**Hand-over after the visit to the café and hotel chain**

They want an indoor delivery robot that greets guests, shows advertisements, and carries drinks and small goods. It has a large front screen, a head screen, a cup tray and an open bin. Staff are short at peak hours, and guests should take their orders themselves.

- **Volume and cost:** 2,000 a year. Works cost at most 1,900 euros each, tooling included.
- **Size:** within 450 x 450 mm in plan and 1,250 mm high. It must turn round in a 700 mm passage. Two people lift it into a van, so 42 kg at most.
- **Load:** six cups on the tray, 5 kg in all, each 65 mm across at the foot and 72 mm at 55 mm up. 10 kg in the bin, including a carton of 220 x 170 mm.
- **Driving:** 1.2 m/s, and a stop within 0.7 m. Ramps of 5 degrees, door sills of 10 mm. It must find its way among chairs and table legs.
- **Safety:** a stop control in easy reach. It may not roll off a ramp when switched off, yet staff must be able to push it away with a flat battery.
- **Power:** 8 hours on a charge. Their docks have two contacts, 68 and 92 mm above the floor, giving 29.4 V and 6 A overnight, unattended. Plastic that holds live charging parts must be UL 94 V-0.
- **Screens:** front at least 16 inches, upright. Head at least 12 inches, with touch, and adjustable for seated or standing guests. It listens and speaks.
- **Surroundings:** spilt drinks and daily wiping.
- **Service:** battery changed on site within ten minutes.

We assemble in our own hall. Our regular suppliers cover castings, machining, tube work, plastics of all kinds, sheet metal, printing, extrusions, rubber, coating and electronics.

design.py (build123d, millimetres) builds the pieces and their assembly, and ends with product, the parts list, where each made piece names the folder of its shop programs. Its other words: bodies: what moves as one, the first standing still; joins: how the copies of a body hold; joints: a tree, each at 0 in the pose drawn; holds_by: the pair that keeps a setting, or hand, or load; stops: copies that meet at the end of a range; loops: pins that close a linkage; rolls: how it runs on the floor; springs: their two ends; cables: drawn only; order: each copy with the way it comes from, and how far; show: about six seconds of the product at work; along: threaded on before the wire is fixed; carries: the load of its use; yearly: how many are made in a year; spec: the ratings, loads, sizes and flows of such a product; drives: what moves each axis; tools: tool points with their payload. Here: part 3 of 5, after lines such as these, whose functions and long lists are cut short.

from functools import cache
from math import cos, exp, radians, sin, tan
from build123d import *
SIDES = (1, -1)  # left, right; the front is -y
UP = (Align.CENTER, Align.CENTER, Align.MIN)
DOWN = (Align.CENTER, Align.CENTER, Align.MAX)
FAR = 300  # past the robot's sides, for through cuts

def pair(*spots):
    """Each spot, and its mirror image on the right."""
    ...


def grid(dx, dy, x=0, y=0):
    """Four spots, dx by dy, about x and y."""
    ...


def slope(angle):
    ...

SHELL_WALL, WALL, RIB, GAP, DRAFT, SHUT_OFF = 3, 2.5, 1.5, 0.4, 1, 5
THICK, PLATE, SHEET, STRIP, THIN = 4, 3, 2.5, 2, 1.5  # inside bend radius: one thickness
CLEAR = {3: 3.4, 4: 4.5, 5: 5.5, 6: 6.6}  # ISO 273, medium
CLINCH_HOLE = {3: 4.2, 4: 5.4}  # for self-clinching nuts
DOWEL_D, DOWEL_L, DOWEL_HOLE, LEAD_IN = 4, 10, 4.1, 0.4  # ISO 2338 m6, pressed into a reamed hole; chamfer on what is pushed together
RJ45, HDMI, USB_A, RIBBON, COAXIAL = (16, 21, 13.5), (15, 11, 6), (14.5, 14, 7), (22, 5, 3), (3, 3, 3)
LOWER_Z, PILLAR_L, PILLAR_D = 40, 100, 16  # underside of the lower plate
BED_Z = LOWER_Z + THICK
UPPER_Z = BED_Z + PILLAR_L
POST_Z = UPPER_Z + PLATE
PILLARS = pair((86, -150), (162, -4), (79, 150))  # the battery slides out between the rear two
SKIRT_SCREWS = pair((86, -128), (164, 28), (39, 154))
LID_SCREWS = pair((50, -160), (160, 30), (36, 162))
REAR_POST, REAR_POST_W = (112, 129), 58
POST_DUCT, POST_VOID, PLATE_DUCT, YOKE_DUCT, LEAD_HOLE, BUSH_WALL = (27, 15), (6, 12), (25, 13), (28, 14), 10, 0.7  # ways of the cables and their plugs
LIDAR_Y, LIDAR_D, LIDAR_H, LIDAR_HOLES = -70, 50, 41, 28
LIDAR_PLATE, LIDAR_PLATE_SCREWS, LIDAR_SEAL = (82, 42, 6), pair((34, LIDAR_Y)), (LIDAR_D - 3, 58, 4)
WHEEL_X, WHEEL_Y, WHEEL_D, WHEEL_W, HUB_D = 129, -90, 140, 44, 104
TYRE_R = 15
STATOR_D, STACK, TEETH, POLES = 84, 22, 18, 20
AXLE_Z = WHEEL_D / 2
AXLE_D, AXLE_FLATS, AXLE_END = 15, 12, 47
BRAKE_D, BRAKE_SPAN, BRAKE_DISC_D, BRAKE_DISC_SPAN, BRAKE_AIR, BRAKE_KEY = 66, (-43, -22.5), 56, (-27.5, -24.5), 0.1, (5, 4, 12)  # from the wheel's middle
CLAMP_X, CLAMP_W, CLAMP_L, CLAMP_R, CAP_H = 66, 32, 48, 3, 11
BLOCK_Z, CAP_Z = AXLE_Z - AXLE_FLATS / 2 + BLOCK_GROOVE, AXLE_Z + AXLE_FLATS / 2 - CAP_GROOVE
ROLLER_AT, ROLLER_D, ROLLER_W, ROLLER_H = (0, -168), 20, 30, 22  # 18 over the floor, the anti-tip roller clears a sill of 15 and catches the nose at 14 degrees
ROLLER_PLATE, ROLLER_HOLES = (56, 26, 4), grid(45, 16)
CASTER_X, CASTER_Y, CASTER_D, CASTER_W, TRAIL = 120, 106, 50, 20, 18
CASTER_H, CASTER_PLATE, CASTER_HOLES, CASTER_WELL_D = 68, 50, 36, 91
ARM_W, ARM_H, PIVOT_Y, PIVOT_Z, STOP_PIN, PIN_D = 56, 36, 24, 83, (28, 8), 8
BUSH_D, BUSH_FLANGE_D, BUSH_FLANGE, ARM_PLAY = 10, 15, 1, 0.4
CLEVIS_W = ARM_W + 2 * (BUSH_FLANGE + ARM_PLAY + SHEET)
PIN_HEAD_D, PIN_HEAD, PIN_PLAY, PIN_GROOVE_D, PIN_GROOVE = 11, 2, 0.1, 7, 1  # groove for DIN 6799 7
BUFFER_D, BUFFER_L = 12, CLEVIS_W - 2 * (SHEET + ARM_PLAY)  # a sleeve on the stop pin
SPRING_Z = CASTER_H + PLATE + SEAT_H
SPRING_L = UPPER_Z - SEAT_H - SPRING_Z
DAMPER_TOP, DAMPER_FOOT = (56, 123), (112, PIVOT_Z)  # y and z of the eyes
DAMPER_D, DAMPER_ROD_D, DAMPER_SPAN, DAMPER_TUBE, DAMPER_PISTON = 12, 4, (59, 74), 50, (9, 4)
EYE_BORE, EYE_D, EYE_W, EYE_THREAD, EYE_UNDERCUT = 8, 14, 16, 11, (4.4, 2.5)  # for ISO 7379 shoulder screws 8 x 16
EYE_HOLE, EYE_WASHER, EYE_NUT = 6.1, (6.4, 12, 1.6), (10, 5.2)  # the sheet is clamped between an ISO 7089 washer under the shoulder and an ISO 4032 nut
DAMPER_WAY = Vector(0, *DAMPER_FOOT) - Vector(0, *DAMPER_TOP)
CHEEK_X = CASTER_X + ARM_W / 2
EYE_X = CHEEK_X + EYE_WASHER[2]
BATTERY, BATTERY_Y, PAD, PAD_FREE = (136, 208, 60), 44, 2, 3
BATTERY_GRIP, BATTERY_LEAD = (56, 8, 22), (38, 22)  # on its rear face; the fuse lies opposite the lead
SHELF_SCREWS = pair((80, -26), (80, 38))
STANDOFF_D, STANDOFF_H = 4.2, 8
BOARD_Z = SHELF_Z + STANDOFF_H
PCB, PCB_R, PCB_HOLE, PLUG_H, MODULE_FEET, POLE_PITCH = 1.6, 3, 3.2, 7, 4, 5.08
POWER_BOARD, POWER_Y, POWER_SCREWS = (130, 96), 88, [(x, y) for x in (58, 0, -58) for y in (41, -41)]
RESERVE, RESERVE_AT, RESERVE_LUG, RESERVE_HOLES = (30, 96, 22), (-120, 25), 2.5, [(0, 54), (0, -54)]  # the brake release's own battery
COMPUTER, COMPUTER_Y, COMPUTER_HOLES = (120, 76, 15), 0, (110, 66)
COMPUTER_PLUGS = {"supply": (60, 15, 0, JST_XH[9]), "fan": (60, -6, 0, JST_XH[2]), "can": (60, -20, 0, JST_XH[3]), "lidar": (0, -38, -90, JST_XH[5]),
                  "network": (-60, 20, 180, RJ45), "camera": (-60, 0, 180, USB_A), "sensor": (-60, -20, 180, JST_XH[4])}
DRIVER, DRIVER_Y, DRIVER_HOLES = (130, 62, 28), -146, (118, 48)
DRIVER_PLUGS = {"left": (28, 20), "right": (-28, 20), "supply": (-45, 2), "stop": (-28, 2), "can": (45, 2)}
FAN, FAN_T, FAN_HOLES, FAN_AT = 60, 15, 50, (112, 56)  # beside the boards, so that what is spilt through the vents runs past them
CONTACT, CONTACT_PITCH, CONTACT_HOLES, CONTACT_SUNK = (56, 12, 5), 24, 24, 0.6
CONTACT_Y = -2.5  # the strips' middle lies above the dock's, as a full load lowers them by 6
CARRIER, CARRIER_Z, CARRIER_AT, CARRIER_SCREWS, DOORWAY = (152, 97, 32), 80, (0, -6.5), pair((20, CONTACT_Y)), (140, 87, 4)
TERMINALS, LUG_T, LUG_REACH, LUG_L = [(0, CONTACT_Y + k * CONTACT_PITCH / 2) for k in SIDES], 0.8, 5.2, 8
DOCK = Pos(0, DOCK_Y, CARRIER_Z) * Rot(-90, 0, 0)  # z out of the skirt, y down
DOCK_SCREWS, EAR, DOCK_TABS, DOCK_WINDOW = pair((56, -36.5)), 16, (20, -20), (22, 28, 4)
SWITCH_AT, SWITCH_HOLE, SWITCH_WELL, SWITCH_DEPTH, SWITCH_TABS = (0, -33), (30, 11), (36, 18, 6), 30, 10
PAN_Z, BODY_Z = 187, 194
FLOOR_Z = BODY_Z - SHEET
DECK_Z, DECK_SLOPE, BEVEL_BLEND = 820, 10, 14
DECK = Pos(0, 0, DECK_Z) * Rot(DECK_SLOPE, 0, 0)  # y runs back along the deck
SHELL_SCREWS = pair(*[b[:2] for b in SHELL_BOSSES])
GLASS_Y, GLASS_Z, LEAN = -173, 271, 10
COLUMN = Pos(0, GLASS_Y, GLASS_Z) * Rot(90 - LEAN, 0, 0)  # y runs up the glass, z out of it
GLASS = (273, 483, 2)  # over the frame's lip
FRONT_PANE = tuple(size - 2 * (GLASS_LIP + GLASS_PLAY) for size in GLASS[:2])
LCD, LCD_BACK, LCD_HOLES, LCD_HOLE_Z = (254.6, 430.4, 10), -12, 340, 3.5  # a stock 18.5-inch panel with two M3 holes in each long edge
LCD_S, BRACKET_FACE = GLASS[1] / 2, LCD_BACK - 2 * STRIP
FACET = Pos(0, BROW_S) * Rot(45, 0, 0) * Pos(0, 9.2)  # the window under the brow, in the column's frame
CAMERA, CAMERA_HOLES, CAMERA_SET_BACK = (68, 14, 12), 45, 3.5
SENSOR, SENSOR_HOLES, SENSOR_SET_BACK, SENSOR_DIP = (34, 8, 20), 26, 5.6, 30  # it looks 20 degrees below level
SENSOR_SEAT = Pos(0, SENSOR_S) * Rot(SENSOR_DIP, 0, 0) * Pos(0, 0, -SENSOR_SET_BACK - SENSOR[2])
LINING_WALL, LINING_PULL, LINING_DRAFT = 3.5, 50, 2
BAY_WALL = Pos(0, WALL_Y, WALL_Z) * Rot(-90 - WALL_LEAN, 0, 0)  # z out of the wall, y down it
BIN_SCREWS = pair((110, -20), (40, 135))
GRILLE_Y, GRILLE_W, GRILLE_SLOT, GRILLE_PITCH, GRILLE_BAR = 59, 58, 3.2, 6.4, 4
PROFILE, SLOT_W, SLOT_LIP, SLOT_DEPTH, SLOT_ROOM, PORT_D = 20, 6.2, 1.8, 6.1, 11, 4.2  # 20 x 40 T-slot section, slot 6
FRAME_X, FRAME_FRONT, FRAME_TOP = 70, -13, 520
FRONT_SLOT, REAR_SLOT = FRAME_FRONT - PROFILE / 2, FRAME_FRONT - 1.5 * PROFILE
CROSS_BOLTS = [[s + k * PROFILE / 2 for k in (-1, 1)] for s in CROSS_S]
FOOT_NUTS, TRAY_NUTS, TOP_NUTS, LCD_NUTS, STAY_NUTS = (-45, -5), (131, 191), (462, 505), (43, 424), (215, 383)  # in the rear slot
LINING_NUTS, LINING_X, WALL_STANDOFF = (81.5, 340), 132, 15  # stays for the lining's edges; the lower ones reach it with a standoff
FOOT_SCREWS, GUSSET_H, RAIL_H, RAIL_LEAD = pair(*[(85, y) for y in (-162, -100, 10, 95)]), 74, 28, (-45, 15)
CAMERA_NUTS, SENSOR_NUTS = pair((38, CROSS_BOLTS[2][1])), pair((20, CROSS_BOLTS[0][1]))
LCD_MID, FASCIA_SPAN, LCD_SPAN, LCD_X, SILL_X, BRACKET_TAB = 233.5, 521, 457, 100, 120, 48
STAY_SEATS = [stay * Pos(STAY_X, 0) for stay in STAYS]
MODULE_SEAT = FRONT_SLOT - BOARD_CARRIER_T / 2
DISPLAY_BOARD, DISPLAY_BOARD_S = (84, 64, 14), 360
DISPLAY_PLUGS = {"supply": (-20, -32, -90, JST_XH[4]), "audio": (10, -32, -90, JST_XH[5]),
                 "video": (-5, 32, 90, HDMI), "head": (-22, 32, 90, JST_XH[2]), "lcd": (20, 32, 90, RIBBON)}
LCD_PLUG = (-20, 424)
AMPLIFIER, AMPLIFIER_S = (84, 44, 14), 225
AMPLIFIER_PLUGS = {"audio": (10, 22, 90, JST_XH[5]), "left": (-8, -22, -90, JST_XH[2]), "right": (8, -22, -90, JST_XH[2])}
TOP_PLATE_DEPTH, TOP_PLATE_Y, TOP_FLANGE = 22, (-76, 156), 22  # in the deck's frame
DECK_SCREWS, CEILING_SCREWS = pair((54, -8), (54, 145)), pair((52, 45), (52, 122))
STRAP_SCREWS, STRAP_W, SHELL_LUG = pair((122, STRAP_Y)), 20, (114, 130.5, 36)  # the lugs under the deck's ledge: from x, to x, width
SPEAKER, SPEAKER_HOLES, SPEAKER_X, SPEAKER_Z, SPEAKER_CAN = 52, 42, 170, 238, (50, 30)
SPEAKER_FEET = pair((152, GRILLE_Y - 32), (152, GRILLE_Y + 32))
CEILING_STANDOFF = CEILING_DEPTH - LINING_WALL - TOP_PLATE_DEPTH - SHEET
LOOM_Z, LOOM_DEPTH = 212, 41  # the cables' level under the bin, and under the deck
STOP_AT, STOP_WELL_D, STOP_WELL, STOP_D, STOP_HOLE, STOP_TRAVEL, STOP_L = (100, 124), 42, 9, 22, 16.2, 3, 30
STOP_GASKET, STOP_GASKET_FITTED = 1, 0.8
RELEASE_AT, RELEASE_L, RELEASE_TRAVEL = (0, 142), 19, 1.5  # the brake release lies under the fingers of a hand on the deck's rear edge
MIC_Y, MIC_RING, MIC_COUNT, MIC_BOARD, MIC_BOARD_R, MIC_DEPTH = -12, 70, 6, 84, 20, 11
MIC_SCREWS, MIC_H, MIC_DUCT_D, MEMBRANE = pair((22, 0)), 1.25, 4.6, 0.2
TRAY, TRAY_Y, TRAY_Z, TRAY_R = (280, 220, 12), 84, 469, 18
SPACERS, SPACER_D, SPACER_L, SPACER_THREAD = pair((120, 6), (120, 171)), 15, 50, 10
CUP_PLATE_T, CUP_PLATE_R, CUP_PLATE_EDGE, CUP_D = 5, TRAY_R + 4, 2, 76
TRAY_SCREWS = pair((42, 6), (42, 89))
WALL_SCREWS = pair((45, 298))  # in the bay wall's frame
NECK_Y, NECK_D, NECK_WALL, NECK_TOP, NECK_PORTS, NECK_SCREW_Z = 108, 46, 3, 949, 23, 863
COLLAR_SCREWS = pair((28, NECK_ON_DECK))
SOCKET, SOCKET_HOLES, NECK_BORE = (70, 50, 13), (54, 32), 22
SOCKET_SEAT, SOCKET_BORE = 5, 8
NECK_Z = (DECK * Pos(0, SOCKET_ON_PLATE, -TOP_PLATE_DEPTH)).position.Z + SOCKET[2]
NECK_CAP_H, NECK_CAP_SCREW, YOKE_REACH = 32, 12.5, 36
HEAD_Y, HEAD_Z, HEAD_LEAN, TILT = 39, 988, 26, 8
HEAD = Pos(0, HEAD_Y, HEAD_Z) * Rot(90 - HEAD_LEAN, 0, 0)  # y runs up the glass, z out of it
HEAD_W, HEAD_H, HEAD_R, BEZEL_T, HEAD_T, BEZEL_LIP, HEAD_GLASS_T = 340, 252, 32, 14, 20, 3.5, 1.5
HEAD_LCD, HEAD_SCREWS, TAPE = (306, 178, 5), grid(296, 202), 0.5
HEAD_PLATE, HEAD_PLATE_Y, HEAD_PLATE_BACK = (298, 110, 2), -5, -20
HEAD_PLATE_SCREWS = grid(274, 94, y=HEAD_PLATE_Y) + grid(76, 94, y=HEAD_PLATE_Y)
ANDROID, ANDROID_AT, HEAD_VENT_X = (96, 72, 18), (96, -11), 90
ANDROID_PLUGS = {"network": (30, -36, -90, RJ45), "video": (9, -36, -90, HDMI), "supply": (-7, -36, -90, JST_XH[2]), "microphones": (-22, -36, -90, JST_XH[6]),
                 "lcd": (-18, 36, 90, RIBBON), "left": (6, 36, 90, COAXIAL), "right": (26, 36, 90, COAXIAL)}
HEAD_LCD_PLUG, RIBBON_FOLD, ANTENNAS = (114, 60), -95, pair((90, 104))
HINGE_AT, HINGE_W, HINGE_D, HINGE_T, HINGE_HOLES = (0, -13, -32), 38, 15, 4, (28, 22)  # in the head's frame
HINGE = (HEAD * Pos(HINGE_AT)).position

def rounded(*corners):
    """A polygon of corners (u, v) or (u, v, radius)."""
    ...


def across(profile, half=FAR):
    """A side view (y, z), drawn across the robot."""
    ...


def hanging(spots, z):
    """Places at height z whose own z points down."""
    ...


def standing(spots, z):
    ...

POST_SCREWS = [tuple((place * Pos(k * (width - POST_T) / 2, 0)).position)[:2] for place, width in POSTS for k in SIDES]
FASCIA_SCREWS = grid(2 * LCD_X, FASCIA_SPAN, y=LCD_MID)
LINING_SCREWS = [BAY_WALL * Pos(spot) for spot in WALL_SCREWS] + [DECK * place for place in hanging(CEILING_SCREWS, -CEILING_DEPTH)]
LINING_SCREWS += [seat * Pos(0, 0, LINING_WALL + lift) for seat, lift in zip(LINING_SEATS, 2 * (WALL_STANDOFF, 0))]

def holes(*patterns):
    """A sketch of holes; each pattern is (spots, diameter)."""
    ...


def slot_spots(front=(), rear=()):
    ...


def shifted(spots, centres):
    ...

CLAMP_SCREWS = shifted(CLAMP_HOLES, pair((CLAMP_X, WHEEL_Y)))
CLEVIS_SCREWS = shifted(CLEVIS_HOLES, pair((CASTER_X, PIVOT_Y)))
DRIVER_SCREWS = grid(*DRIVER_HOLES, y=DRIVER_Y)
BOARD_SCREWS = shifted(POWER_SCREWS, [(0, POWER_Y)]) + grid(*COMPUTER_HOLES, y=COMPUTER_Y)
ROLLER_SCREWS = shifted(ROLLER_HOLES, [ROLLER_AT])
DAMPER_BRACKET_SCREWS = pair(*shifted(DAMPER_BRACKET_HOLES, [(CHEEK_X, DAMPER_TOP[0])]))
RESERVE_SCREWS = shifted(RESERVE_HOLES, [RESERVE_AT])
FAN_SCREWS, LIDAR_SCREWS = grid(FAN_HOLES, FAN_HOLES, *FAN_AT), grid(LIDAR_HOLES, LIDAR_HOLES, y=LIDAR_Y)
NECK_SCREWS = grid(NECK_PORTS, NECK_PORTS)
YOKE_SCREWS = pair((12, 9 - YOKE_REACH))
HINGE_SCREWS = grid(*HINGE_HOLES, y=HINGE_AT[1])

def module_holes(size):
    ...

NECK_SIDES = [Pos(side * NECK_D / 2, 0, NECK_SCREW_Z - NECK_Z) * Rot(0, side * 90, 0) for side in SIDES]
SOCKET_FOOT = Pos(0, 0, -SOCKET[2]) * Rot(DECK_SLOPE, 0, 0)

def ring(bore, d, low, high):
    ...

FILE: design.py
# ---------------------------------------------------------------- circuit boards


def make_power_board():
    with BuildPart() as board:
        with BuildSketch():
            RectangleRounded(*POWER_BOARD, PCB_R)
            with Locations(POWER_SCREWS):
                Circle(PCB_HOLE / 2, mode=Mode.SUBTRACT)
        extrude(amount=PCB)
    return board.part


def make_microphone_board():
    with BuildPart() as board:
        with BuildSketch():
            RectangleRounded(MIC_BOARD, MIC_BOARD, MIC_BOARD_R)
            with Locations(MIC_SCREWS):
                Circle(PCB_HOLE / 2, mode=Mode.SUBTRACT)
        extrude(amount=PCB)
    return board.part


# ---------------------------------------------------------------- bought parts


def revolved(*corners):
    """A profile (radius, z) turned about z."""
    with BuildPart() as body:
        revolve(Plane.XZ * rounded(*corners), Axis.Z)
    return body.part


@cache
def make_screw(name):
    standard, size = name.split()
    d, length = (float(v) for v in size.lstrip("M").split("x"))
    tip = [(0, -length), (0.38 * d, -length), (d / 2, 0.12 * d - length)]
    if standard == "TAPPING":
        tip, head = [(0, -length), (0.1 * d, -length), (d / 2, 0.8 * d - length)], [(d / 2, 0), (0.95 * d, 0), (0.95 * d, 0.48 * d), (0.62 * d, 0.83 * d)]
    elif standard == "ISO7380":
        r = min(0.95 * d, 5.25)
        head = [(d / 2, 0), (r, 0), (r, 0.08 * d), (0.78 * r, 0.35 * d), (0.42 * r, 0.55 * d)]
    elif standard == "ISO10642":
        head = [(d / 2, -0.62 * d), (1.12 * d, 0)]
    else:
        head = [(d / 2, 0), (0.75 * d + 0.5, 0), (0.75 * d + 0.5, d)]
    top = head[-1][1]
    with BuildPart() as screw:
        add(revolved(*tip, *head, (0, top)))
        with BuildSketch(Plane.XY.offset(top)):
            RegularPolygon(0.34 * d, 6)
        extrude(amount=-0.35 * d, mode=Mode.SUBTRACT)
    return screw.part


def make_lock_nut():  # ISO 7040 M5
    with BuildPart() as nut:
        with BuildSketch():
            RegularPolygon(4, 6, major_radius=False)
        extrude(amount=6.2)
        add(revolved((2.5, 0), (3.95, 0), (4.7, 0.5), (4.7, 4.2), (3.95, 4.7), (3.75, 4.7), (3.2, 6.2), (2.5, 6.2)), mode=Mode.INTERSECT)
    return nut.part


def clinch_nut(size, d, height):
    r, shank = size / 2, CLINCH_HOLE[size] / 2
    return revolved((r, -0.9), (shank, -0.9), (shank, 0), (d / 2, 0), (d / 2, height), (r, height))


def make_clinch_nut():
    return clinch_nut(4, 7.9, 2)


def make_small_clinch_nut():
    return clinch_nut(3, 6.3, 1.5)


def make_floor_stud():  # self-clinching, M5 x 15
    return revolved((0, 0), (2.5, 0), (2.5, 14.4), (1.9, 15), (0, 15))


def make_slot_nut():
    """For slot 6; z = 0 is the section's face. Its sprung ball bears on the slot's floor and keeps it where it is set."""
    half = [(2.9, -0.6), (2.9, -SLOT_LIP), (5, -SLOT_LIP), (5, -3.2), (3.2, -5)]
    with BuildPart() as nut:
        add(across(rounded(*half, *[(-y, z) for y, z in half[::-1]]), 7))
        with Locations((4.8, 0, 1.55 - SLOT_DEPTH)):
            Sphere(1.5)
        Hole(2.5)
    return nut.part


def make_hub_stator():
    """Hollow axle, spider and 18 laminated teeth; z runs outward from the middle of the wheel."""
    inner_end, shoulder = AXLE_END - WHEEL_X, CLAMP_X + CLAMP_W / 2 - WHEEL_X
    with BuildPart() as stator:
        add(revolved((0, 19), (0, -8), (3.5, -8), (3.5, inner_end), (AXLE_D / 2, inner_end), (AXLE_D / 2, -10), (10, -10), (10, -2.5), (23, -2.5), (23, -STACK / 2),
                     (28, -STACK / 2), (28, STACK / 2), (23, STACK / 2), (23, 2.5), (10, 2.5), (10, 10), (AXLE_D / 2, 10), (AXLE_D / 2, 19)))
        with BuildSketch():
            with PolarLocations(34, TEETH):
                Rectangle(14, 5)
            with PolarLocations(STATOR_D / 2, TEETH):
                Rectangle(5, 12)
            Circle(STATOR_D / 2, mode=Mode.INTERSECT)
        extrude(amount=STACK / 2, both=True)
        with Locations(pair((AXLE_FLATS / 2 + 2, 0, shoulder))):
            Box(4, AXLE_D, shoulder - inner_end, align=DOWN, mode=Mode.SUBTRACT)
        with Locations((0, AXLE_D / 2, BRAKE_SPAN[0])):
            Box(*BRAKE_KEY, align=UP)
    return stator.part


def make_brake_magnet():
    """Keyed to the axle. Coil, springs, armature and pressure plate are drawn released and in one."""
    (back, front), low, high = BRAKE_SPAN, BRAKE_DISC_SPAN[0] - BRAKE_AIR, BRAKE_DISC_SPAN[1] + BRAKE_AIR
    bore, rim, room = AXLE_D / 2, BRAKE_D / 2, BRAKE_DISC_D / 2 + 1
    with BuildPart() as magnet:
        add(revolved((bore, back), (rim, back), (rim, front), (15, front), (15, high), (room, high), (room, low), (bore, low)))
        with Locations((0, bore, back)):
            Box(*BRAKE_KEY, align=UP, mode=Mode.SUBTRACT)
    return magnet.part


def make_brake_disc():
    """The lined disc, on a hub of the rotor."""
    (low, high), drum = BRAKE_DISC_SPAN, 1 - WHEEL_W / 2
    return revolved((8, low), (BRAKE_DISC_D / 2, low), (BRAKE_DISC_D / 2, high), (13, high), (13, drum), (8, drum))


def make_hub_winding():
    with BuildPart() as winding:
        with PolarLocations(33.8, TEETH):
            Box(10, 9.4, STACK + 7)
            Box(10, 5, STACK, mode=Mode.SUBTRACT)
        add(ring(60, 64, -STACK / 2 - 4.5, -STACK / 2 - 2))
    return winding.part


def make_hub_rotor():
    """The drum with its 20 magnets and the inner bearing's seat; its inner cover and six screws are drawn in one with it."""
    side, rim, yoke = WHEEL_W / 2 - 1, HUB_D / 2, STATOR_D / 2 + 3.1
    with BuildPart() as rotor:
        add(revolved((8, -side), (rim, -side), (rim, side - 4), (yoke, side - 4), (yoke, 4 - side), (19, 4 - side), (19, -10), (16, -10), (16, -19), (14, -19), (14, -19.5), (8, -19.5)))
        with PolarLocations(yoke - 1, POLES):
            Box(3, 11, STACK)
        with Locations((0, 0, side - 4)), PolarLocations(rim - 3.5, 6, 15):
            Cylinder(1.5, 7, align=DOWN, mode=Mode.SUBTRACT)
        with Locations(hanging([(0, 0)], -side)), PolarLocations(rim - 3.5, 6, 15):
            add(make_screw("ISO7380 M3x8"))
    return rotor.part


def make_hub_cover():
    """The outer cover with its bearing seat; its six screws are drawn in one with it."""
    side, rim = WHEEL_W / 2 - 1, HUB_D / 2
    with BuildPart() as cover:
        add(revolved((0, side + 1), (0, 20), (14, 20), (14, 19), (16, 19), (16, 10), (19, 10), (19, side - 4), (rim, side - 4), (rim, side - 1.5), (rim - 8, side - 1.5), (rim - 11, side + 1)))
        with Locations((0, 0, side - 1.5)), PolarLocations(rim - 3.5, 6, 15):
            add(make_screw("ISO7380 M3x8"))
    return cover.part


def make_tyre():
    return revolved((HUB_D / 2, -WHEEL_W / 2), (WHEEL_D / 2, -WHEEL_W / 2, TYRE_R), (WHEEL_D / 2, WHEEL_W / 2, TYRE_R), (HUB_D / 2, WHEEL_W / 2))


def make_bearing_inner_ring():  # 6002
    return ring(AXLE_D, 20.4, 0, 9)


def make_bearing_outer_ring():  # 6002; balls and seals are drawn in one with it
    return ring(20.5, 32, 0, 9)


def make_wheel_encoder():
    """A board on the stator that reads a magnet ring on the cover's hub."""
    with BuildPart() as encoder:
        add(ring(20, 43, 6, 7.6))
        with Locations((17.5, 0, 7.6)):
            Box(5, 6, 1.4, align=UP)
    return encoder.part


def make_caster_plate():
    with BuildPart() as plate:
        with BuildSketch():
            RectangleRounded(CASTER_PLATE, CASTER_PLATE, 6)
        extrude(amount=-SHEET)
        add(revolved((0, -12), (9, -12), (9, -10.1), (6, -10.1), (6, -5), (17, -5), (17, 0), (0, 0)))
        extrude(holes((grid(CASTER_HOLES, CASTER_HOLES), CLEAR[5]), ([(0, 0)], 8)), -4, mode=Mode.SUBTRACT)
    return plate.part


def make_caster_fork():
    axle, half = CASTER_D / 2 - CASTER_H, CASTER_W / 2 + 0.5
    with BuildPart() as fork:
        add(across(rounded((-12, -8), (TRAIL - 9, axle - 7, 6), (TRAIL + 8, axle - 7, 6), (12, -8)), half + 2))
        Box(2 * half, FAR, FAR, mode=Mode.SUBTRACT)
        add(ring(12.1, 36, -10, -5.05))
        with Locations(Pos(0, TRAIL, axle) * Rot(0, 90, 0)):
            Cylinder(3, 2 * half + 8)
    return fork.part


def make_caster_wheel():
    half = CASTER_W / 2
    side = [(3.05, half + 0.4), (7, half + 0.4), (8, half - 2), (15, half - 2), (16, half), (CASTER_D / 2, half, 7)]
    return revolved(*[(r, -z, *more) for r, z, *more in side], *side[::-1])


def make_roller_fork():
    """The roller lies sunk in a window of its plate."""
    axle, half, cheek = ROLLER_D / 2 - ROLLER_H, ROLLER_W / 2 + 0.3, ROLLER_D / 2 + 1
    with BuildPart() as fork:
        with BuildSketch():
            RectangleRounded(*ROLLER_PLATE)
        extrude(amount=-SHEET)
        add(across(rounded((-cheek, 0), (-5, axle - 5, 4), (5, axle - 5, 4), (cheek, 0)), half + SHEET))
        Box(2 * half, ROLLER_D / 2, 2 * SHEET, mode=Mode.SUBTRACT)
        with Locations((0, 0, -SHEET)):
            Box(2 * half, FAR, FAR, align=DOWN, mode=Mode.SUBTRACT)
        extrude(holes((ROLLER_HOLES, CLEAR[4])), -SHEET, mode=Mode.SUBTRACT)
        with Locations(Pos(0, 0, axle) * Rot(0, 90, 0)):
            Cylinder(2.5, 2 * (half + SHEET + 1))
    return fork.part


def make_roller():
    half, r = ROLLER_W / 2, ROLLER_D / 2
    return revolved((2.55, -half), (r, -half, 2), (r, half, 2), (2.55, half))


def damper_eye():
    return Rot(0, 90, 0) * ring(EYE_BORE, EYE_D, GAP / 2 - EYE_W / 2, EYE_W / 2 - GAP / 2)


def make_damper_tube():
    """About its eye, with z toward the rod."""
    (bore, piston), (shut, drawn), neck = DAMPER_PISTON, DAMPER_SPAN, EYE_BORE / 2 + 0.5
    gland = DAMPER_TUBE - piston
    floor, guide = gland - piston - (drawn - shut), DAMPER_ROD_D / 2 + 0.03
    with BuildPart() as tube:
        add(damper_eye())
        add(revolved((0, neck), (DAMPER_D / 2, neck), (DAMPER_D / 2, DAMPER_TUBE, 1), (guide, DAMPER_TUBE), (guide, gland), (bore / 2, gland), (bore / 2, floor), (0, floor)))
    return tube.part


def make_damper_rod():
    """About its eye, with z toward the tube; oil and valves are left out."""
    (bore, piston), r, neck = DAMPER_PISTON, DAMPER_ROD_D / 2, EYE_BORE / 2 + 0.5
    length = DAMPER_SPAN[1] - DAMPER_TUBE + piston
    with BuildPart() as rod:
        add(damper_eye())
        add(revolved((0, neck), (r, neck), (r, length), (bore / 2 - 0.03, length), (bore / 2 - 0.03, length + piston), (0, length + piston)))
    return rod.part


def make_damper_screw():  # ISO 7379 8 x 16; z = 0 is its shoulder's face
    r, top, edge, (neck, undercut) = EYE_BORE / 2 - 0.03, EYE_W + 5.5, 0.15, EYE_UNDERCUT
    with BuildPart() as screw:
        add(revolved((0, -EYE_THREAD), (2.3, -EYE_THREAD), (3, 0.7 - EYE_THREAD), (3, 0), (r - edge, 0), (r, edge), (r, EYE_W), (6.5, EYE_W), (6.5, top, 0.5), (0, top)))
        add(ring(neck, EYE_BORE, -undercut, 0), mode=Mode.SUBTRACT)
        with BuildSketch(Plane.XY.offset(top)):
            RegularPolygon(2, 6, major_radius=False)
        extrude(amount=-3.3, mode=Mode.SUBTRACT)
    return screw.part


def make_damper_washer():  # ISO 7089 M6
    bore, d, t = EYE_WASHER
    return ring(bore, d, 0, t)


def make_damper_nut():  # ISO 4032 M6
    r, height, bevel = EYE_NUT[0] / 2, EYE_NUT[1], slope(30)
    with BuildPart() as nut:
        with BuildSketch():
            RegularPolygon(r, 6, major_radius=False)
        extrude(amount=height)
        add(revolved((3, 0), (r - 0.1, 0), (r + 0.9, bevel), (r + 0.9, height - bevel), (r - 0.1, height), (3, height)), mode=Mode.INTERSECT)
    return nut.part


def make_stop_buffer():
    return ring(PIN_D, BUFFER_D, 0, BUFFER_L)


def make_dowel():  # ISO 2338
    r = DOWEL_D / 2
    return revolved((0, 0), (r - LEAD_IN, 0), (r, LEAD_IN), (r, DOWEL_L - LEAD_IN), (r - LEAD_IN, DOWEL_L), (0, DOWEL_L))


def make_pivot_bush():
    bore, r, flange = PIN_D / 2, (BUSH_D + 0.04) / 2, BUSH_FLANGE_D / 2  # tight in its reamed H7 hole
    nose = [(bore, LEAD_IN - PLATE), (bore + LEAD_IN, -PLATE), (r - LEAD_IN, -PLATE), (r, LEAD_IN - PLATE)]
    return revolved(*nose, (r, 0), (flange, 0), (flange, BUSH_FLANGE), (bore + LEAD_IN, BUSH_FLANGE), (bore, BUSH_FLANGE - LEAD_IN))


def make_pin_clip():  # DIN 6799 7
    with BuildPart() as clip:
        with BuildSketch():
            Circle(7)
            Circle(PIN_GROOVE_D / 2, mode=Mode.SUBTRACT)
            Rectangle(8, 5.8, align=(Align.MIN, Align.CENTER), mode=Mode.SUBTRACT)
        extrude(amount=0.9)
    return clip.part


def make_board_standoff():
    return ring(3, STANDOFF_D, 0, STANDOFF_H)


def hexagon_standoff(length):
    with BuildPart() as standoff:
        with BuildSketch():
            RegularPolygon(4, 6, major_radius=False)
        extrude(amount=length)
        Cylinder(2, 6, align=DOWN)
        with Locations((0, 0, length)):
            Cylinder(2, 10, align=DOWN, mode=Mode.SUBTRACT)
    return standoff.part


def make_ceiling_standoff():
    return hexagon_standoff(CEILING_STANDOFF)


def make_wall_standoff():
    return hexagon_standoff(WALL_STANDOFF)


def make_battery():
    with BuildPart() as battery:
        Box(*BATTERY, align=UP)
        fillet(battery.edges(), 3)
        with Locations(pair((BATTERY_LEAD[0], BATTERY[1] / 2, BATTERY_LEAD[1]))):  # the lead's gland and the blade fuse
            Box(12, 6, 10)
        with Locations((0, BATTERY[1] / 2, CARRIER_Z - BED_Z)):
            Box(*BATTERY_GRIP, align=(Align.CENTER, Align.MAX, Align.CENTER), mode=Mode.SUBTRACT)
            Box(8, 2, BATTERY_GRIP[2], align=(Align.CENTER, Align.MAX, Align.CENTER))
    return battery.part


def make_reserve_battery():  # it hangs under z = 0
    w, l, _ = RESERVE
    with BuildPart() as battery:
        Box(*RESERVE, align=DOWN)
        fillet(battery.edges().filter_by(Axis.Z), 3)
        with BuildSketch():
            RectangleRounded(w / 2, l + 24, 4)
        extrude(amount=-RESERVE_LUG)
        extrude(holes((RESERVE_HOLES, CLEAR[4])), -RESERVE_LUG, mode=Mode.SUBTRACT)
    return battery.part


def make_motor_driver():
    w, l, h = DRIVER
    with BuildPart() as driver:
        Box(w, l, PLATE, align=UP)
        Box(w - 24, l, h, align=UP)
        with Locations((0, -l / 2, h)), GridLocations(6, 0, 16, 1):
            Box(3, l - 14, 16, mode=Mode.SUBTRACT)
        with Locations(standing(DRIVER_PLUGS.values(), h)):
            Box(14, 10, PLUG_H, align=UP)
        extrude(holes((grid(*DRIVER_HOLES), CLEAR[4])), PLATE, mode=Mode.SUBTRACT)
    return driver.part


def module(size, plugs, feet=MODULE_FEET):
    """A bought board with its spacers, heat sink and keyed sockets."""
    w, l, h = size
    with BuildPart() as board:
        with BuildSketch(Plane.XY.offset(feet)):
            RectangleRounded(w, l, PCB_R)
        extrude(amount=PCB)
        extrude(holes((module_holes(size), 7)), feet + PCB)
        with Locations((0, 0, feet + PCB)):
            Box(w / 2, l - 26, 2, align=UP)
            with GridLocations(w / 16, 0, 8, 1):
                Box(1.5, l - 26, h - feet - PCB, align=UP)
            for x, y, turn, (width, depth, height) in plugs.values():
                with Locations(Pos(x, y) * Rot(0, 0, turn)):
                    Box(depth, width, height, align=(Align.MAX, Align.CENTER, Align.MIN))
        extrude(holes((module_holes(size), CLEAR[3])), h, mode=Mode.SUBTRACT)
    return board.part


def make_navigation_computer():
    return module(COMPUTER, COMPUTER_PLUGS, feet=0)


def make_android_computer():
    return module(ANDROID, ANDROID_PLUGS)


def make_display_driver():
    return module(DISPLAY_BOARD, DISPLAY_PLUGS)


def make_amplifier():
    return module(AMPLIFIER, AMPLIFIER_PLUGS)


def make_fan():  # 60 frame, holes at 50; its rotor is drawn in one with it
    with BuildPart() as fan:
        with BuildSketch():
            RectangleRounded(FAN, FAN, 4)
            Circle(FAN / 2 - 1.5, mode=Mode.SUBTRACT)
            Circle(12)
        extrude(amount=FAN_T)
        with PolarLocations(20, 4):
            Box(18, 3, 2, align=UP)
        with Locations((0, 0, FAN_T / 2 + 1)), PolarLocations(19, 7):
            Box(16, 12, 1, rotation=(40, 0, 0))
        extrude(holes((grid(FAN_HOLES, FAN_HOLES), CLEAR[3])), FAN_T, mode=Mode.SUBTRACT)
    return fan.part


def make_lidar():
    r = LIDAR_D / 2
    with BuildPart() as lidar:
        add(revolved((0, 0), (r, 0), (r, 11), (r - 2.5, 12), (r - 2.5, 23), (r, 24), (r, LIDAR_H, 1.5), (0, LIDAR_H)))
        Box(10, 6, PLATE, align=DOWN)
        extrude(holes((grid(LIDAR_HOLES, LIDAR_HOLES), 3)), 7, mode=Mode.SUBTRACT)
    return lidar.part


def make_main_switch():  # for a 30 x 11 cut-out, with 6.3 tabs
    w, l = (size - 0.2 for size in SWITCH_HOLE)
    with BuildPart() as switch:
        Box(33, 15, 2, align=UP)
        Box(w, l, 20, align=DOWN)
        with GridLocations(SWITCH_TABS, 0, 2, 1):
            Box(0.8, 6.3, SWITCH_DEPTH, align=DOWN)
        extrude(Plane.XZ * rounded((-12, 2), (12, 2), (12, 6), (-12, 3)), 4.5, both=True)
        extrude(Plane.XZ * rounded((-w / 2, -10), (w / 2, -10), (w / 2 + 0.8, -WALL - 0.2), (-w / 2 - 0.8, -WALL - 0.2)), 3, both=True)  # barbs
    return switch.part


def make_charging_contact():
    with BuildPart() as contact:
        Box(*CONTACT, align=UP)
        extrude(holes(([(0, 0), *pair((CONTACT_HOLES / 2, 0))], 3)), CONTACT[2], mode=Mode.SUBTRACT)
    return contact.part


def make_ring_terminal():
    with BuildPart() as lug:
        add(ring(PCB_HOLE, 6, 0, LUG_T))
        with Locations((LUG_REACH, 0)):
            Box(3, 3, LUG_T, align=(Align.MAX, Align.CENTER, Align.MIN))
            Cylinder(1.8, LUG_L, align=UP)
    return lug.part


def make_front_lcd():  # its back on z = 0
    with BuildPart() as lcd:
        with Locations((0, LCD_S)):
            Box(*LCD, align=UP)
        with Locations(LCD_PLUG):
            Box(24, 8, 4, align=(Align.CENTER, Align.MIN, Align.MAX))
        with Locations(LCD_EDGES):
            Cylinder(1.5, 4, align=DOWN, mode=Mode.SUBTRACT)
    return lcd.part


LCD_EDGES = [Pos(x, s, LCD_HOLE_Z) * Rot(0, 90 if x > 0 else -90, 0) for x, s in grid(LCD[0], LCD_HOLES, y=LCD_S)]
LCD_SCREWS = grid(2 * LCD_X, LCD_SPAN, y=LCD_S)
MODULE_SCREWS = shifted(module_holes(DISPLAY_BOARD), [(0, DISPLAY_BOARD_S)]) + shifted(module_holes(AMPLIFIER), [(0, AMPLIFIER_S)])


def make_front_glass():
    with BuildPart() as glass:
        with Locations((0, LCD_S)):
            Box(*FRONT_PANE, GLASS[2], align=DOWN)
    return glass.part


def make_head_glass():
    lip = BEZEL_LIP + GAP
    with BuildPart() as glass:
        with BuildSketch():
            RectangleRounded(HEAD_W - 2 * lip, HEAD_H - 2 * lip, HEAD_R - lip)
        extrude(amount=-HEAD_GLASS_T)
    return glass.part


def make_head_lcd():
    with BuildPart() as lcd:
        Box(*HEAD_LCD, align=DOWN)
        with Locations(HEAD_LCD_PLUG):
            Box(*RIBBON[:2], HEAD_LCD[2] + RIBBON[2], align=(Align.CENTER, Align.MIN, Align.MAX))
    return lcd.part


def sensor(size, span, lenses):
    """A camera's case on z = 0, with its lenses in front and two M3 holes behind."""
    with BuildPart() as case:
        with BuildSketch():
            RectangleRounded(*size[:2], 3)
        extrude(amount=size[2])
        with Locations((0, 0, size[2])), GridLocations(size[0] / (lenses + 1), 0, lenses, 1):
            Cylinder(size[1] / 4, 1, mode=Mode.SUBTRACT)
        extrude(holes((pair((span / 2, 0)), 3)), 5, mode=Mode.SUBTRACT)
    return case.part


def make_depth_camera():
    return sensor(CAMERA, CAMERA_HOLES, 3)


def make_obstacle_sensor():
    return sensor(SENSOR, SENSOR_HOLES, 2)


def make_speaker():  # with a sealed back; its face on z = 0
    r, depth = SPEAKER_CAN[0] / 2, SPEAKER_CAN[1]
    with BuildPart() as speaker:
        with BuildSketch():
            RectangleRounded(SPEAKER, SPEAKER, 5)
        extrude(amount=2)
        add(revolved((0, 0), (r, 0), (r, depth, 3), (0, depth)))
        with Locations((0, -r, 10)):
            Box(12, 6, 6)
        Cone(21, 8, 6, align=UP, mode=Mode.SUBTRACT)
        extrude(holes((grid(SPEAKER_HOLES, SPEAKER_HOLES), CLEAR[3])), 2, mode=Mode.SUBTRACT)
    return speaker.part


def make_stop_switch():
    """For a 16 hole; z = 0 is the panel's face."""
    return revolved((0, -STOP_L), (7.3, -STOP_L), (7.3, -10), (8, -10), (8, STOP_GASKET_FITTED), (10.5, STOP_GASKET_FITTED), (10.5, 2), (4.05, 2), (4.05, -4), (5.6, -4), (5.6, -6 - STOP_TRAVEL), (0, -6 - STOP_TRAVEL))


def make_stop_button():
    under = 2.5 + STOP_TRAVEL
    return revolved((0, -6), (5.5, -6), (5.5, -4), (4, -4), (4, under), (STOP_D / 2, under), (STOP_D / 2, STOP_WELL + 3, 2.5), (0, STOP_WELL + 3.5))


def make_stop_nut():  # M16 x 1
    with BuildPart() as nut:
        with BuildSketch():
            RegularPolygon(10, 6, major_radius=False)
            Circle(8, mode=Mode.SUBTRACT)
        extrude(amount=-4)
    return nut.part


def make_stop_gasket():
    return ring(16, 21, 0, STOP_GASKET)


def make_release_switch():
    """It snaps into a 16 hole; z = 0 is the panel's face."""
    with BuildPart() as switch:
        add(revolved((0, -RELEASE_L), (8, -RELEASE_L, 1), (8, 0), (10, 0), (10, 2, 1), (6.05, 2), (6.05, -3), (7, -3), (7, -5 - RELEASE_TRAVEL), (0, -5 - RELEASE_TRAVEL)))
        with PolarLocations(0, 2):  # barbs
            add(Solid.extrude(Plane.XZ.offset(-2) * rounded((7.5, -11), (8.7, -LINING_WALL - 0.2), (7.5, -LINING_WALL - 0.2)), (0, -4, 0)))
    return switch.part


def make_release_button():
    return revolved((0, -5), (6.9, -5), (6.9, -3), (6, -3), (6, 2 + RELEASE_TRAVEL, 1), (0, 2 + RELEASE_TRAVEL))


def make_microphone_membrane():
    """It closes a sound duct to drink and cleaner."""
    with BuildPart() as membrane:
        Cylinder(MIC_DUCT_D / 2, MEMBRANE, align=DOWN)
    return membrane.part


def make_hinge_base():  # about its axis
    foot, back = NECK_TOP + THICK - HINGE.Z, NECK_Y - HINGE.Y
    stop = [tuple(Vector(u, HEAD_PLATE_BACK - HINGE_AT[2] - HINGE_T).rotate(Axis.Z, -TILT))[:2] for u in (12, 6)]  # the leaf lands on it
    with BuildPart() as leaf:
        with BuildSketch(Plane.YZ):
            add(rounded((6, -4), *stop, *[(-u, v) for u, v in stop[::-1]], (-6, -4)), rotation=90 - HEAD_LEAN)
            Circle(HINGE_D / 2)
            Rectangle(HINGE_D / 2 + 2, -foot, align=(Align.MIN, Align.MAX))
        extrude(amount=HINGE_W / 2, both=True)
        Box(HINGE_W / 2 + 0.1, FAR, FAR, mode=Mode.SUBTRACT)
        with Locations((0, 0, foot)):
            Box(HINGE_W, back + YOKE_SCREWS[0][1] + 6, HINGE_T, align=(Align.CENTER, Align.MIN, Align.MIN))
        Cylinder(HINGE_D / 2 - 0.5, HINGE_W / 2 + 0.1, rotation=(0, 90, 0), mode=Mode.SUBTRACT)
        Cylinder(4, HINGE_W, rotation=(0, 90, 0), mode=Mode.SUBTRACT)
        extrude(holes((shifted(YOKE_SCREWS, [(0, back)]), CLEAR[4])), foot, mode=Mode.SUBTRACT)
    return leaf.part


HINGE_LEAF = Rot(90 - HEAD_LEAN, 0, 0) * Pos(0, 0, HEAD_PLATE_BACK - HINGE_AT[2])


def make_hinge_leaf():  # about its axis
    with BuildPart() as leaf:
        with Locations(HINGE_LEAF):
            Box(HINGE_W, HINGE_HOLES[1] + 9, HINGE_T, align=DOWN)
            Box(HINGE_W / 2, 10, HEAD_PLATE_BACK - HINGE_AT[2], align=DOWN)
        Cylinder(HINGE_D / 2 - 1, HINGE_W / 2, rotation=(0, 90, 0))
        Cylinder(3.97, HINGE_W, rotation=(0, 90, 0))
        extrude(HINGE_LEAF * holes((grid(*HINGE_HOLES), 4)), -HINGE_T, mode=Mode.SUBTRACT)
    return leaf.part


def make_antenna():
    with BuildPart() as antenna:
        Box(46, 12, 1, align=UP)
        Box(4, 4, 3, align=UP)
    return antenna.part


def cable_bush(length, width, depth):
    """It snaps into a hole in sheet metal, whose face is z = 0."""
    def outline(grow, z):
        with BuildSketch(Plane.XY.offset(z)) as sketch:
            if length > width:
                SlotCenterToCenter(length - width, width + 2 * grow)
            else:
                Circle(width / 2 + grow)
        return sketch.sketch

    flange, sleeve, barb, bore = outline(BUSH_WALL, 0), outline(-0.05, 0), outline(0.5, -depth - 0.2), outline(-BUSH_WALL, 0)
    with BuildPart() as bush:
        extrude(flange, BUSH_WALL)
        extrude(sleeve, -depth - 0.2)
        extrude(barb, -1.5, taper=25)
        extrude(bore, depth + 2, both=True, mode=Mode.SUBTRACT)
    return bush.part


def make_floor_bush():
    return cable_bush(*PLATE_DUCT, SHEET)


def make_duct_bush():
    return cable_bush(*PLATE_DUCT, PLATE)


def make_neck_bush():
    return cable_bush(*YOKE_DUCT, THICK)


def make_lead_bush():
    return cable_bush(LEAD_HOLE, LEAD_HOLE, SHEET)


def make_loom_clip():
    with BuildPart() as clip:
        with BuildSketch(Plane.XZ):
            RectangleRounded(86, 16, 3)
            RectangleRounded(83, 13, 1.5, mode=Mode.SUBTRACT)
        extrude(amount=5, both=True)
    return clip.part


def make_tie_mount():
    """Inside the neck; the head's cables are tied to it."""
    with BuildPart() as mount:
        Cylinder(NECK_D / 2 - NECK_WALL, 18)
        with Locations((NECK_D / 2 - NECK_WALL, 0)):
            Box(14, 8, 18, mode=Mode.INTERSECT)
            Cylinder(1.5, 14, rotation=(0, 90, 0), mode=Mode.SUBTRACT)
            with Locations((-4, 0, 5.5), (-4, 0, -5.5)):
                Box(2, 8, 3.5, mode=Mode.SUBTRACT)
    return mount.part


# ---------------------------------------------------------------- places

TURNED = Rot(0, 180, 0)
HUBS = [Pos(side * WHEEL_X, WHEEL_Y, AXLE_Z) * Rot(0, side * 90, 0) for side in SIDES]
BEARINGS = [hub * Pos(0, 0, z) for hub in HUBS for z in (-19, 10)]
PIVOTS = standing(pair((CASTER_X, PIVOT_Y)), PIVOT_Z)

PINS = [pivot * Pos(side * CLEVIS_W / 2, *at) * Rot(0, -side * 90, 0) for side, pivot in zip(SIDES, PIVOTS) for at in ((0, 0), STOP_PIN)]
BUSHES = [pivot * Pos(k * ARM_W / 2, 0, 0) * Rot(0, k * 90, 0) for pivot in PIVOTS for k in SIDES]
SWIVELS = pair((CASTER_X, CASTER_Y))
DAMPER_BRACKETS = [Pos(side * CHEEK_X, *DAMPER_TOP) * Rot(0, 0, 90 - side * 90) for side in SIDES]
DAMPER_TUBES, DAMPER_RODS = ([Location(Plane((side * (EYE_X + EYE_W / 2), *eye), (1, 0, 0), DAMPER_WAY * k)) for side in SIDES] for eye, k in ((DAMPER_TOP, 1), (DAMPER_FOOT, -1)))
DAMPER_SCREWS = [Pos(side * EYE_X, *eye) * Rot(0, side * 90, 0) for eye in (DAMPER_FOOT, DAMPER_TOP) for side in SIDES]
DAMPER_WASHERS = [screw * Pos(0, 0, -EYE_WASHER[2]) for screw in DAMPER_SCREWS]
DAMPER_NUTS = [washer * Pos(0, 0, -PLATE) * Rot(180, 0, 90) for washer in DAMPER_WASHERS]
DISPLAY_SIDES = [COLUMN * Pos(0, LCD_S) * Rot(0, 0, turn) * Pos(0, -LCD_S) for turn in (0, 180)]
SPEAKERS = [Pos(side * SPEAKER_X, GRILLE_Y, SPEAKER_Z) * Rot(90, -side * 90, side * 90) for side in SIDES]
POWER_PLACE, COMPUTER_PLACE = Pos(0, POWER_Y, BOARD_Z), Pos(0, COMPUTER_Y, BOARD_Z)
DISPLAY_PLACE, AMPLIFIER_PLACE = (COLUMN * Pos(0, s, MODULE_SEAT) * TURNED for s in (DISPLAY_BOARD_S, AMPLIFIER_S))
ANDROID_PLACE = HEAD * Pos(*ANDROID_AT, HEAD_PLATE_BACK) * TURNED
CAMERA_PLACE = COLUMN * FACET * Pos(0, 0, -CAMERA_SET_BACK - CAMERA[2])
SENSOR_PLACE = COLUMN * SENSOR_SEAT
MIC_PLACE = DECK * Pos(0, MIC_Y, -MIC_DEPTH - PCB)
STOP_PLACE = DECK * Pos(*STOP_AT, -STOP_WELL)
NECK_FOOT, NECK_HEAD = Pos(0, NECK_Y, NECK_Z), Pos(0, NECK_Y, NECK_TOP)


def within(frame, places):
    return [frame * place for place in places]


def on_flanks(spots, lift=0):
    """Places on the outer faces of the left, then the right upright."""
    return [COLUMN * Pos(side * (FRAME_X + lift), s, out) * Rot(0, side * 90, 90) for side in SIDES for s, out in spots]


STATIONS = FOOT_NUTS + TRAY_NUTS + TOP_NUTS + LCD_NUTS + STAY_NUTS + LINING_NUTS
FLANK_NUTS = on_flanks(slot_spots(rear=STATIONS))
FACE_NUTS = within(COLUMN, hanging(SENSOR_NUTS, FRAME_FRONT - PROFILE) + standing(CAMERA_NUTS, FRAME_FRONT))
CASTER_SCREWS = shifted(grid(CASTER_HOLES, CASTER_HOLES), SWIVELS)
LOCK_NUTS = standing(CASTER_SCREWS, CASTER_H + PLATE) + standing(FOOT_SCREWS, BODY_Z + SHEET) + standing(SPEAKER_FEET, BODY_Z + PLATE)
CLINCH_NUTS = [(sheet, place) for sheet, places in (
    ("Battery clamp-1", standing(SHELF_SCREWS, BED_Z + THIN)),
    ("Battery clamp-1", within(DOCK, hanging(DOCK_SCREWS, -SHEET - THIN))),
    ("Contact bracket-1", within(DOCK, hanging(CARRIER_SCREWS, -SHEET))),
    ("Top plate-1", within(DECK, standing(CEILING_SCREWS[2:], -TOP_PLATE_DEPTH))),
    ("Tray support-1", within(BAY_WALL, hanging(WALL_SCREWS, -LINING_WALL - SHEET))),
) for place in places]
LUGS = within(DOCK, hanging(TERMINALS, CARRIER[2] - CONTACT_SUNK))
LEAD_BUSHES = [Pos(side * FRAME_X, RAIL_LEAD[0], BODY_Z + RAIL_LEAD[1]) * Rot(0, -side * 90, 0) for side in SIDES]
SWITCH_PLACE = DOCK * Pos(*SWITCH_AT, CARRIER[2] - SWITCH_WELL[2])

SCREWS = {
    "Axle block screw": ("ISO7380 M5x14", hanging(CLAMP_SCREWS, LOWER_Z)),
    "Axle cap screw": ("ISO4762 M5x25", standing(CLAMP_SCREWS, CAP_Z + CAP_H)),  # tightened crosswise to 3 N m only: the cap bridges the hollow axle
    "Pivot bracket screw": ("ISO7380 M4x8", standing(CLEVIS_SCREWS, BED_Z + SHEET)),
    "Caster screw": ("ISO7380 M5x14", hanging(CASTER_SCREWS, CASTER_H - SHEET)),
    "Roller screw": ("ISO7380 M4x6", hanging(ROLLER_SCREWS, LOWER_Z - SHEET)),
    "Damper bracket screw": ("ISO7380 M4x8", hanging(DAMPER_BRACKET_SCREWS, UPPER_Z - PLATE)),
    "Reserve battery screw": ("ISO7380 M4x6", hanging(RESERVE_SCREWS, UPPER_Z - RESERVE_LUG)),
    "Seat screw": ("ISO7380 M3x6", standing(SWIVELS, SPRING_Z) + hanging(SWIVELS, SPRING_Z + SPRING_L)),
    "Battery clamp screw": ("ISO7380 M4x8", hanging(SHELF_SCREWS, LOWER_Z)),
    "Driver screw": ("ISO7380 M4x8", standing(DRIVER_SCREWS, BED_Z + PLATE)),
    "Board screw": ("ISO7380 M3x6", standing(BOARD_SCREWS, BOARD_Z + PCB)),
    "Contact bracket screw": ("ISO7380 M4x8", within(DOCK, standing(DOCK_SCREWS, 0))),
    "Carrier screw": ("ISO7380 M4x8", within(DOCK, standing(CARRIER_SCREWS, WALL))),
    "Terminal screw": ("ISO7380 M3x5", [lug * Pos(0, 0, LUG_T) for lug in LUGS]),
    "Contact screw": ("ISO7380 M3x6", within(DOCK, hanging(grid(CONTACT_HOLES, CONTACT_PITCH, y=CONTACT_Y), CARRIER[2] - WALL))),
    "Pillar screw": ("ISO7380 M6x16", standing(PILLARS, POST_Z) + hanging(PILLARS, LOWER_Z)),
    "Fan screw": ("ISO7380 M3x20", hanging(FAN_SCREWS, UPPER_Z - FAN_T)),
    "Lidar screw": ("ISO7380 M3x8", hanging(LIDAR_SCREWS, UPPER_Z - SHEET)),
    "Lidar plate screw": ("ISO7380 M4x6", hanging(LIDAR_PLATE_SCREWS, UPPER_Z - SHEET)),
    "Lid screw": ("TAPPING 2.2x8", hanging(LID_SCREWS, UPPER_Z)),
    "Skirt screw": ("ISO7380 M4x6", hanging(SKIRT_SCREWS, LOWER_Z - WALL)),
    "Post screw": ("ISO7380 M6x16", standing(POST_SCREWS, BODY_Z) + hanging(POST_SCREWS, UPPER_Z)),
    "Shell screw": ("TAPPING 3.5x13", hanging(SHELL_SCREWS, FLOOR_Z - RIB)),
    "Stay screw": ("TAPPING 3.5x13", [seat * Pos(0, 0, PLATE) for seat in STAY_SEATS]),
    "Shoulder screw": ("ISO7380 M4x8", within(DECK, standing(STRAP_SCREWS, SHEET + SHELL_WALL - TOP_PLATE_DEPTH))),
    "Bin screw": ("TAPPING 3.5x13", hanging(BIN_SCREWS, FLOOR_Z - RIB)),
    "Frame bolt": ("ISO4762 M5x35", [place for bolts in CROSS_BOLTS for place in on_flanks(slot_spots(bolts), SHEET)]),
    "Frame screw": ("ISO7380 M5x8", [nut * Pos(0, 0, PLATE if s in STAY_NUTS + LINING_NUTS else SHEET) for nut, s in zip(FLANK_NUTS, 2 * STATIONS)] + [nut * Pos(0, 0, SHEET) for nut in FACE_NUTS]),
    "LCD screw": ("ISO7380 M4x12", within(COLUMN, hanging(LCD_SCREWS, BRACKET_FACE - SHEET))),
    "LCD rail screw": ("ISO7380 M3x5", [COLUMN * Pos(0, 0, LCD_BACK) * edge * Pos(0, 0, STRIP) for edge in LCD_EDGES]),
    "Sill screw": ("ISO7380 M4x10", within(COLUMN, hanging(grid(2 * SILL_X, LCD_SPAN, y=LCD_S), BRACKET_FACE))),
    "Module screw": ("TAPPING 2.9x13", within(COLUMN, hanging(MODULE_SCREWS, MODULE_SEAT - MODULE_FEET - PCB))),
    "Android screw": ("ISO7380 M3x10", within(ANDROID_PLACE, standing(module_holes(ANDROID), MODULE_FEET + PCB))),
    "Sensor screw": ("ISO7380 M3x6", within(SENSOR_PLACE, hanging(pair((SENSOR_HOLES / 2, 0)), -SHEET)) + within(CAMERA_PLACE, hanging(pair((CAMERA_HOLES / 2, 0)), -SHEET))),
    "Fascia screw": ("TAPPING 2.9x9.5", within(COLUMN, hanging(FASCIA_SCREWS, BRACKET_FACE - SHEET))),
    "Speaker screw": ("ISO7380 M3x6", [place for speaker in SPEAKERS for place in within(speaker, standing(grid(SPEAKER_HOLES, SPEAKER_HOLES), 2))]),
    "Deck screw": ("TAPPING 3.5x13", within(DECK, hanging(DECK_SCREWS, -TOP_PLATE_DEPTH - SHEET))),
    "Microphone board screw": ("TAPPING 2.9x9.5", within(MIC_PLACE, hanging(MIC_SCREWS, 0))),
    "Collar screw": ("TAPPING 2.2x8", within(DECK, hanging(COLLAR_SCREWS, -WALL))),
    "Lining screw": ("ISO7380 M4x10", LINING_SCREWS),
    "Tray screw": ("TAPPING 3.5x9.5", hanging(TRAY_SCREWS, TRAY_Z - SHEET)),
    "Spacer screw": ("ISO7380 M4x10", hanging(SPACERS, TRAY_Z + TRAY[2] - SHELL_WALL)),
    "Cup plate screw": ("ISO10642 M4x12", standing(SPACERS, TRAY_Z + TRAY[2] + SPACER_L + CUP_PLATE_T)),
    "Socket screw": ("ISO7380 M5x12", within(NECK_FOOT * SOCKET_FOOT, hanging(grid(*SOCKET_HOLES), -SHEET))),
    "Neck screw": ("ISO4762 M4x14", within(NECK_FOOT, hanging(NECK_SCREWS, -SOCKET_SEAT)) + within(NECK_HEAD, standing(NECK_SCREWS, THICK))),
    "Tie mount screw": ("ISO10642 M3x8", within(NECK_FOOT, NECK_SIDES)),
    "Neck cap screw": ("ISO7380 M3x6", [NECK_HEAD * Pos(0, NECK_CAP_SCREW, THICK + RIB)]),
    "Hinge base screw": ("ISO7380 M4x8", within(NECK_HEAD, standing(YOKE_SCREWS, THICK + HINGE_T))),
    "Hinge leaf screw": ("ISO7380 M4x6", within(HEAD, standing(HINGE_SCREWS, HEAD_PLATE_BACK + HEAD_PLATE[2]))),
    "Head plate screw": ("TAPPING 3.5x13", within(HEAD, standing(HEAD_PLATE_SCREWS, HEAD_PLATE_BACK + HEAD_PLATE[2]))),
    "Bezel screw": ("TAPPING 2.9x9.5", within(HEAD, hanging(HEAD_SCREWS, -BEZEL_T - 2))),
}


def copies(piece, places):
    return [place * piece for place in places]


def screws(name):
    standard, places = SCREWS[name]
    return copies(make_screw(standard), places)


# ---------------------------------------------------------------- cable runs


def at(frame, *spot):
    return (frame * Pos(*spot)).position


def way(frame, x=0, y=0, z=1):
    return list(at(frame, x, y, z) - frame.position)


def plug(place, plugs, name, out=0, feet=MODULE_FEET):
    """The mouth of a board's socket, or a point that far ahead of it."""
    x, y, turn, size = plugs[name]
    return at(place * Pos(x, y, feet + PCB + size[2] / 2) * Rot(0, 0, turn), out, 0, 0)


def leaving(place, plugs, feet=MODULE_FEET, inside=0):
    """For a socket's name: where its cable ends, and a point that far out."""
    return lambda name, out: [plug(place, plugs, name, reach, feet) for reach in (-inside, out)]


def cable(d, *corners, finish="black rubber", first="base", last="base"):
    """A cable along straight runs, with a bend of three and a third diameters at each corner."""
    points = [Vector(c) for c in corners]
    ways = [(b - a).normalized() for a, b in zip(points, points[1:])]
    through = [(points[0], ways[0])]
    for corner, before, after in zip(points[1:], ways, ways[1:]):
        reach = 10 / 3 * d * slope(before.get_angle(after) / 2)
        through += [(corner - before * reach, before), (corner + after * reach, after)]
    through.append((points[-1], ways[-1]))
    return {"d": d, "finish": finish, "through": [[last if k >= len(through) - 2 else first, list(p), list(v)] for k, (p, v) in enumerate(through)]}


def under_deck(x, y, depth):
    return Vector(x, y, DECK_Z + y * slope(DECK_SLOPE) - depth / cos(radians(DECK_SLOPE)))


def column_foot(x, z):
    return at(COLUMN, x, (z - GLASS_Z) / cos(radians(LEAN)) - REAR_SLOT * slope(LEAN), REAR_SLOT)


def through_post(side, along, z, lane):
    """From height z in the base up a rear post, under the bin, to the foot of the column at x = lane."""
    x, y = side * (REAR_POST[0] + along), REAR_POST[1] + along
    run = 24 + along
    return [(x - side * run, y - run, z), (x, y, z), (x, y, LOOM_Z + along / 2), (lane, y - 18, LOOM_Z + along), column_foot(lane, LOOM_Z + along)]


def up_the_neck(x, turn):
    """turn: y and z in the head, where the cable leaves the neck cap."""
    return [under_deck(x, NECK_Y - 70, LOOM_DEPTH), under_deck(x, NECK_Y, LOOM_DEPTH), (x, NECK_Y, NECK_TOP + 16), at(HEAD, x, *turn)]


def service_loop(socket, lane, low):
    """In the head: down beside the hinge, across under the head plate, and up into a socket of the Android computer."""
    mouth = (HEAD.inverse() * Pos(plug(ANDROID_PLACE, ANDROID_PLUGS, socket))).position
    x, y, z = lane
    return [at(HEAD, x, y, z), at(HEAD, x, low, z), at(HEAD, mouth.X, low, mouth.Z), at(HEAD, mouth)]


def over_the_top(lane):
    return at(COLUMN, lane, FRAME_TOP - 4, REAR_SLOT)
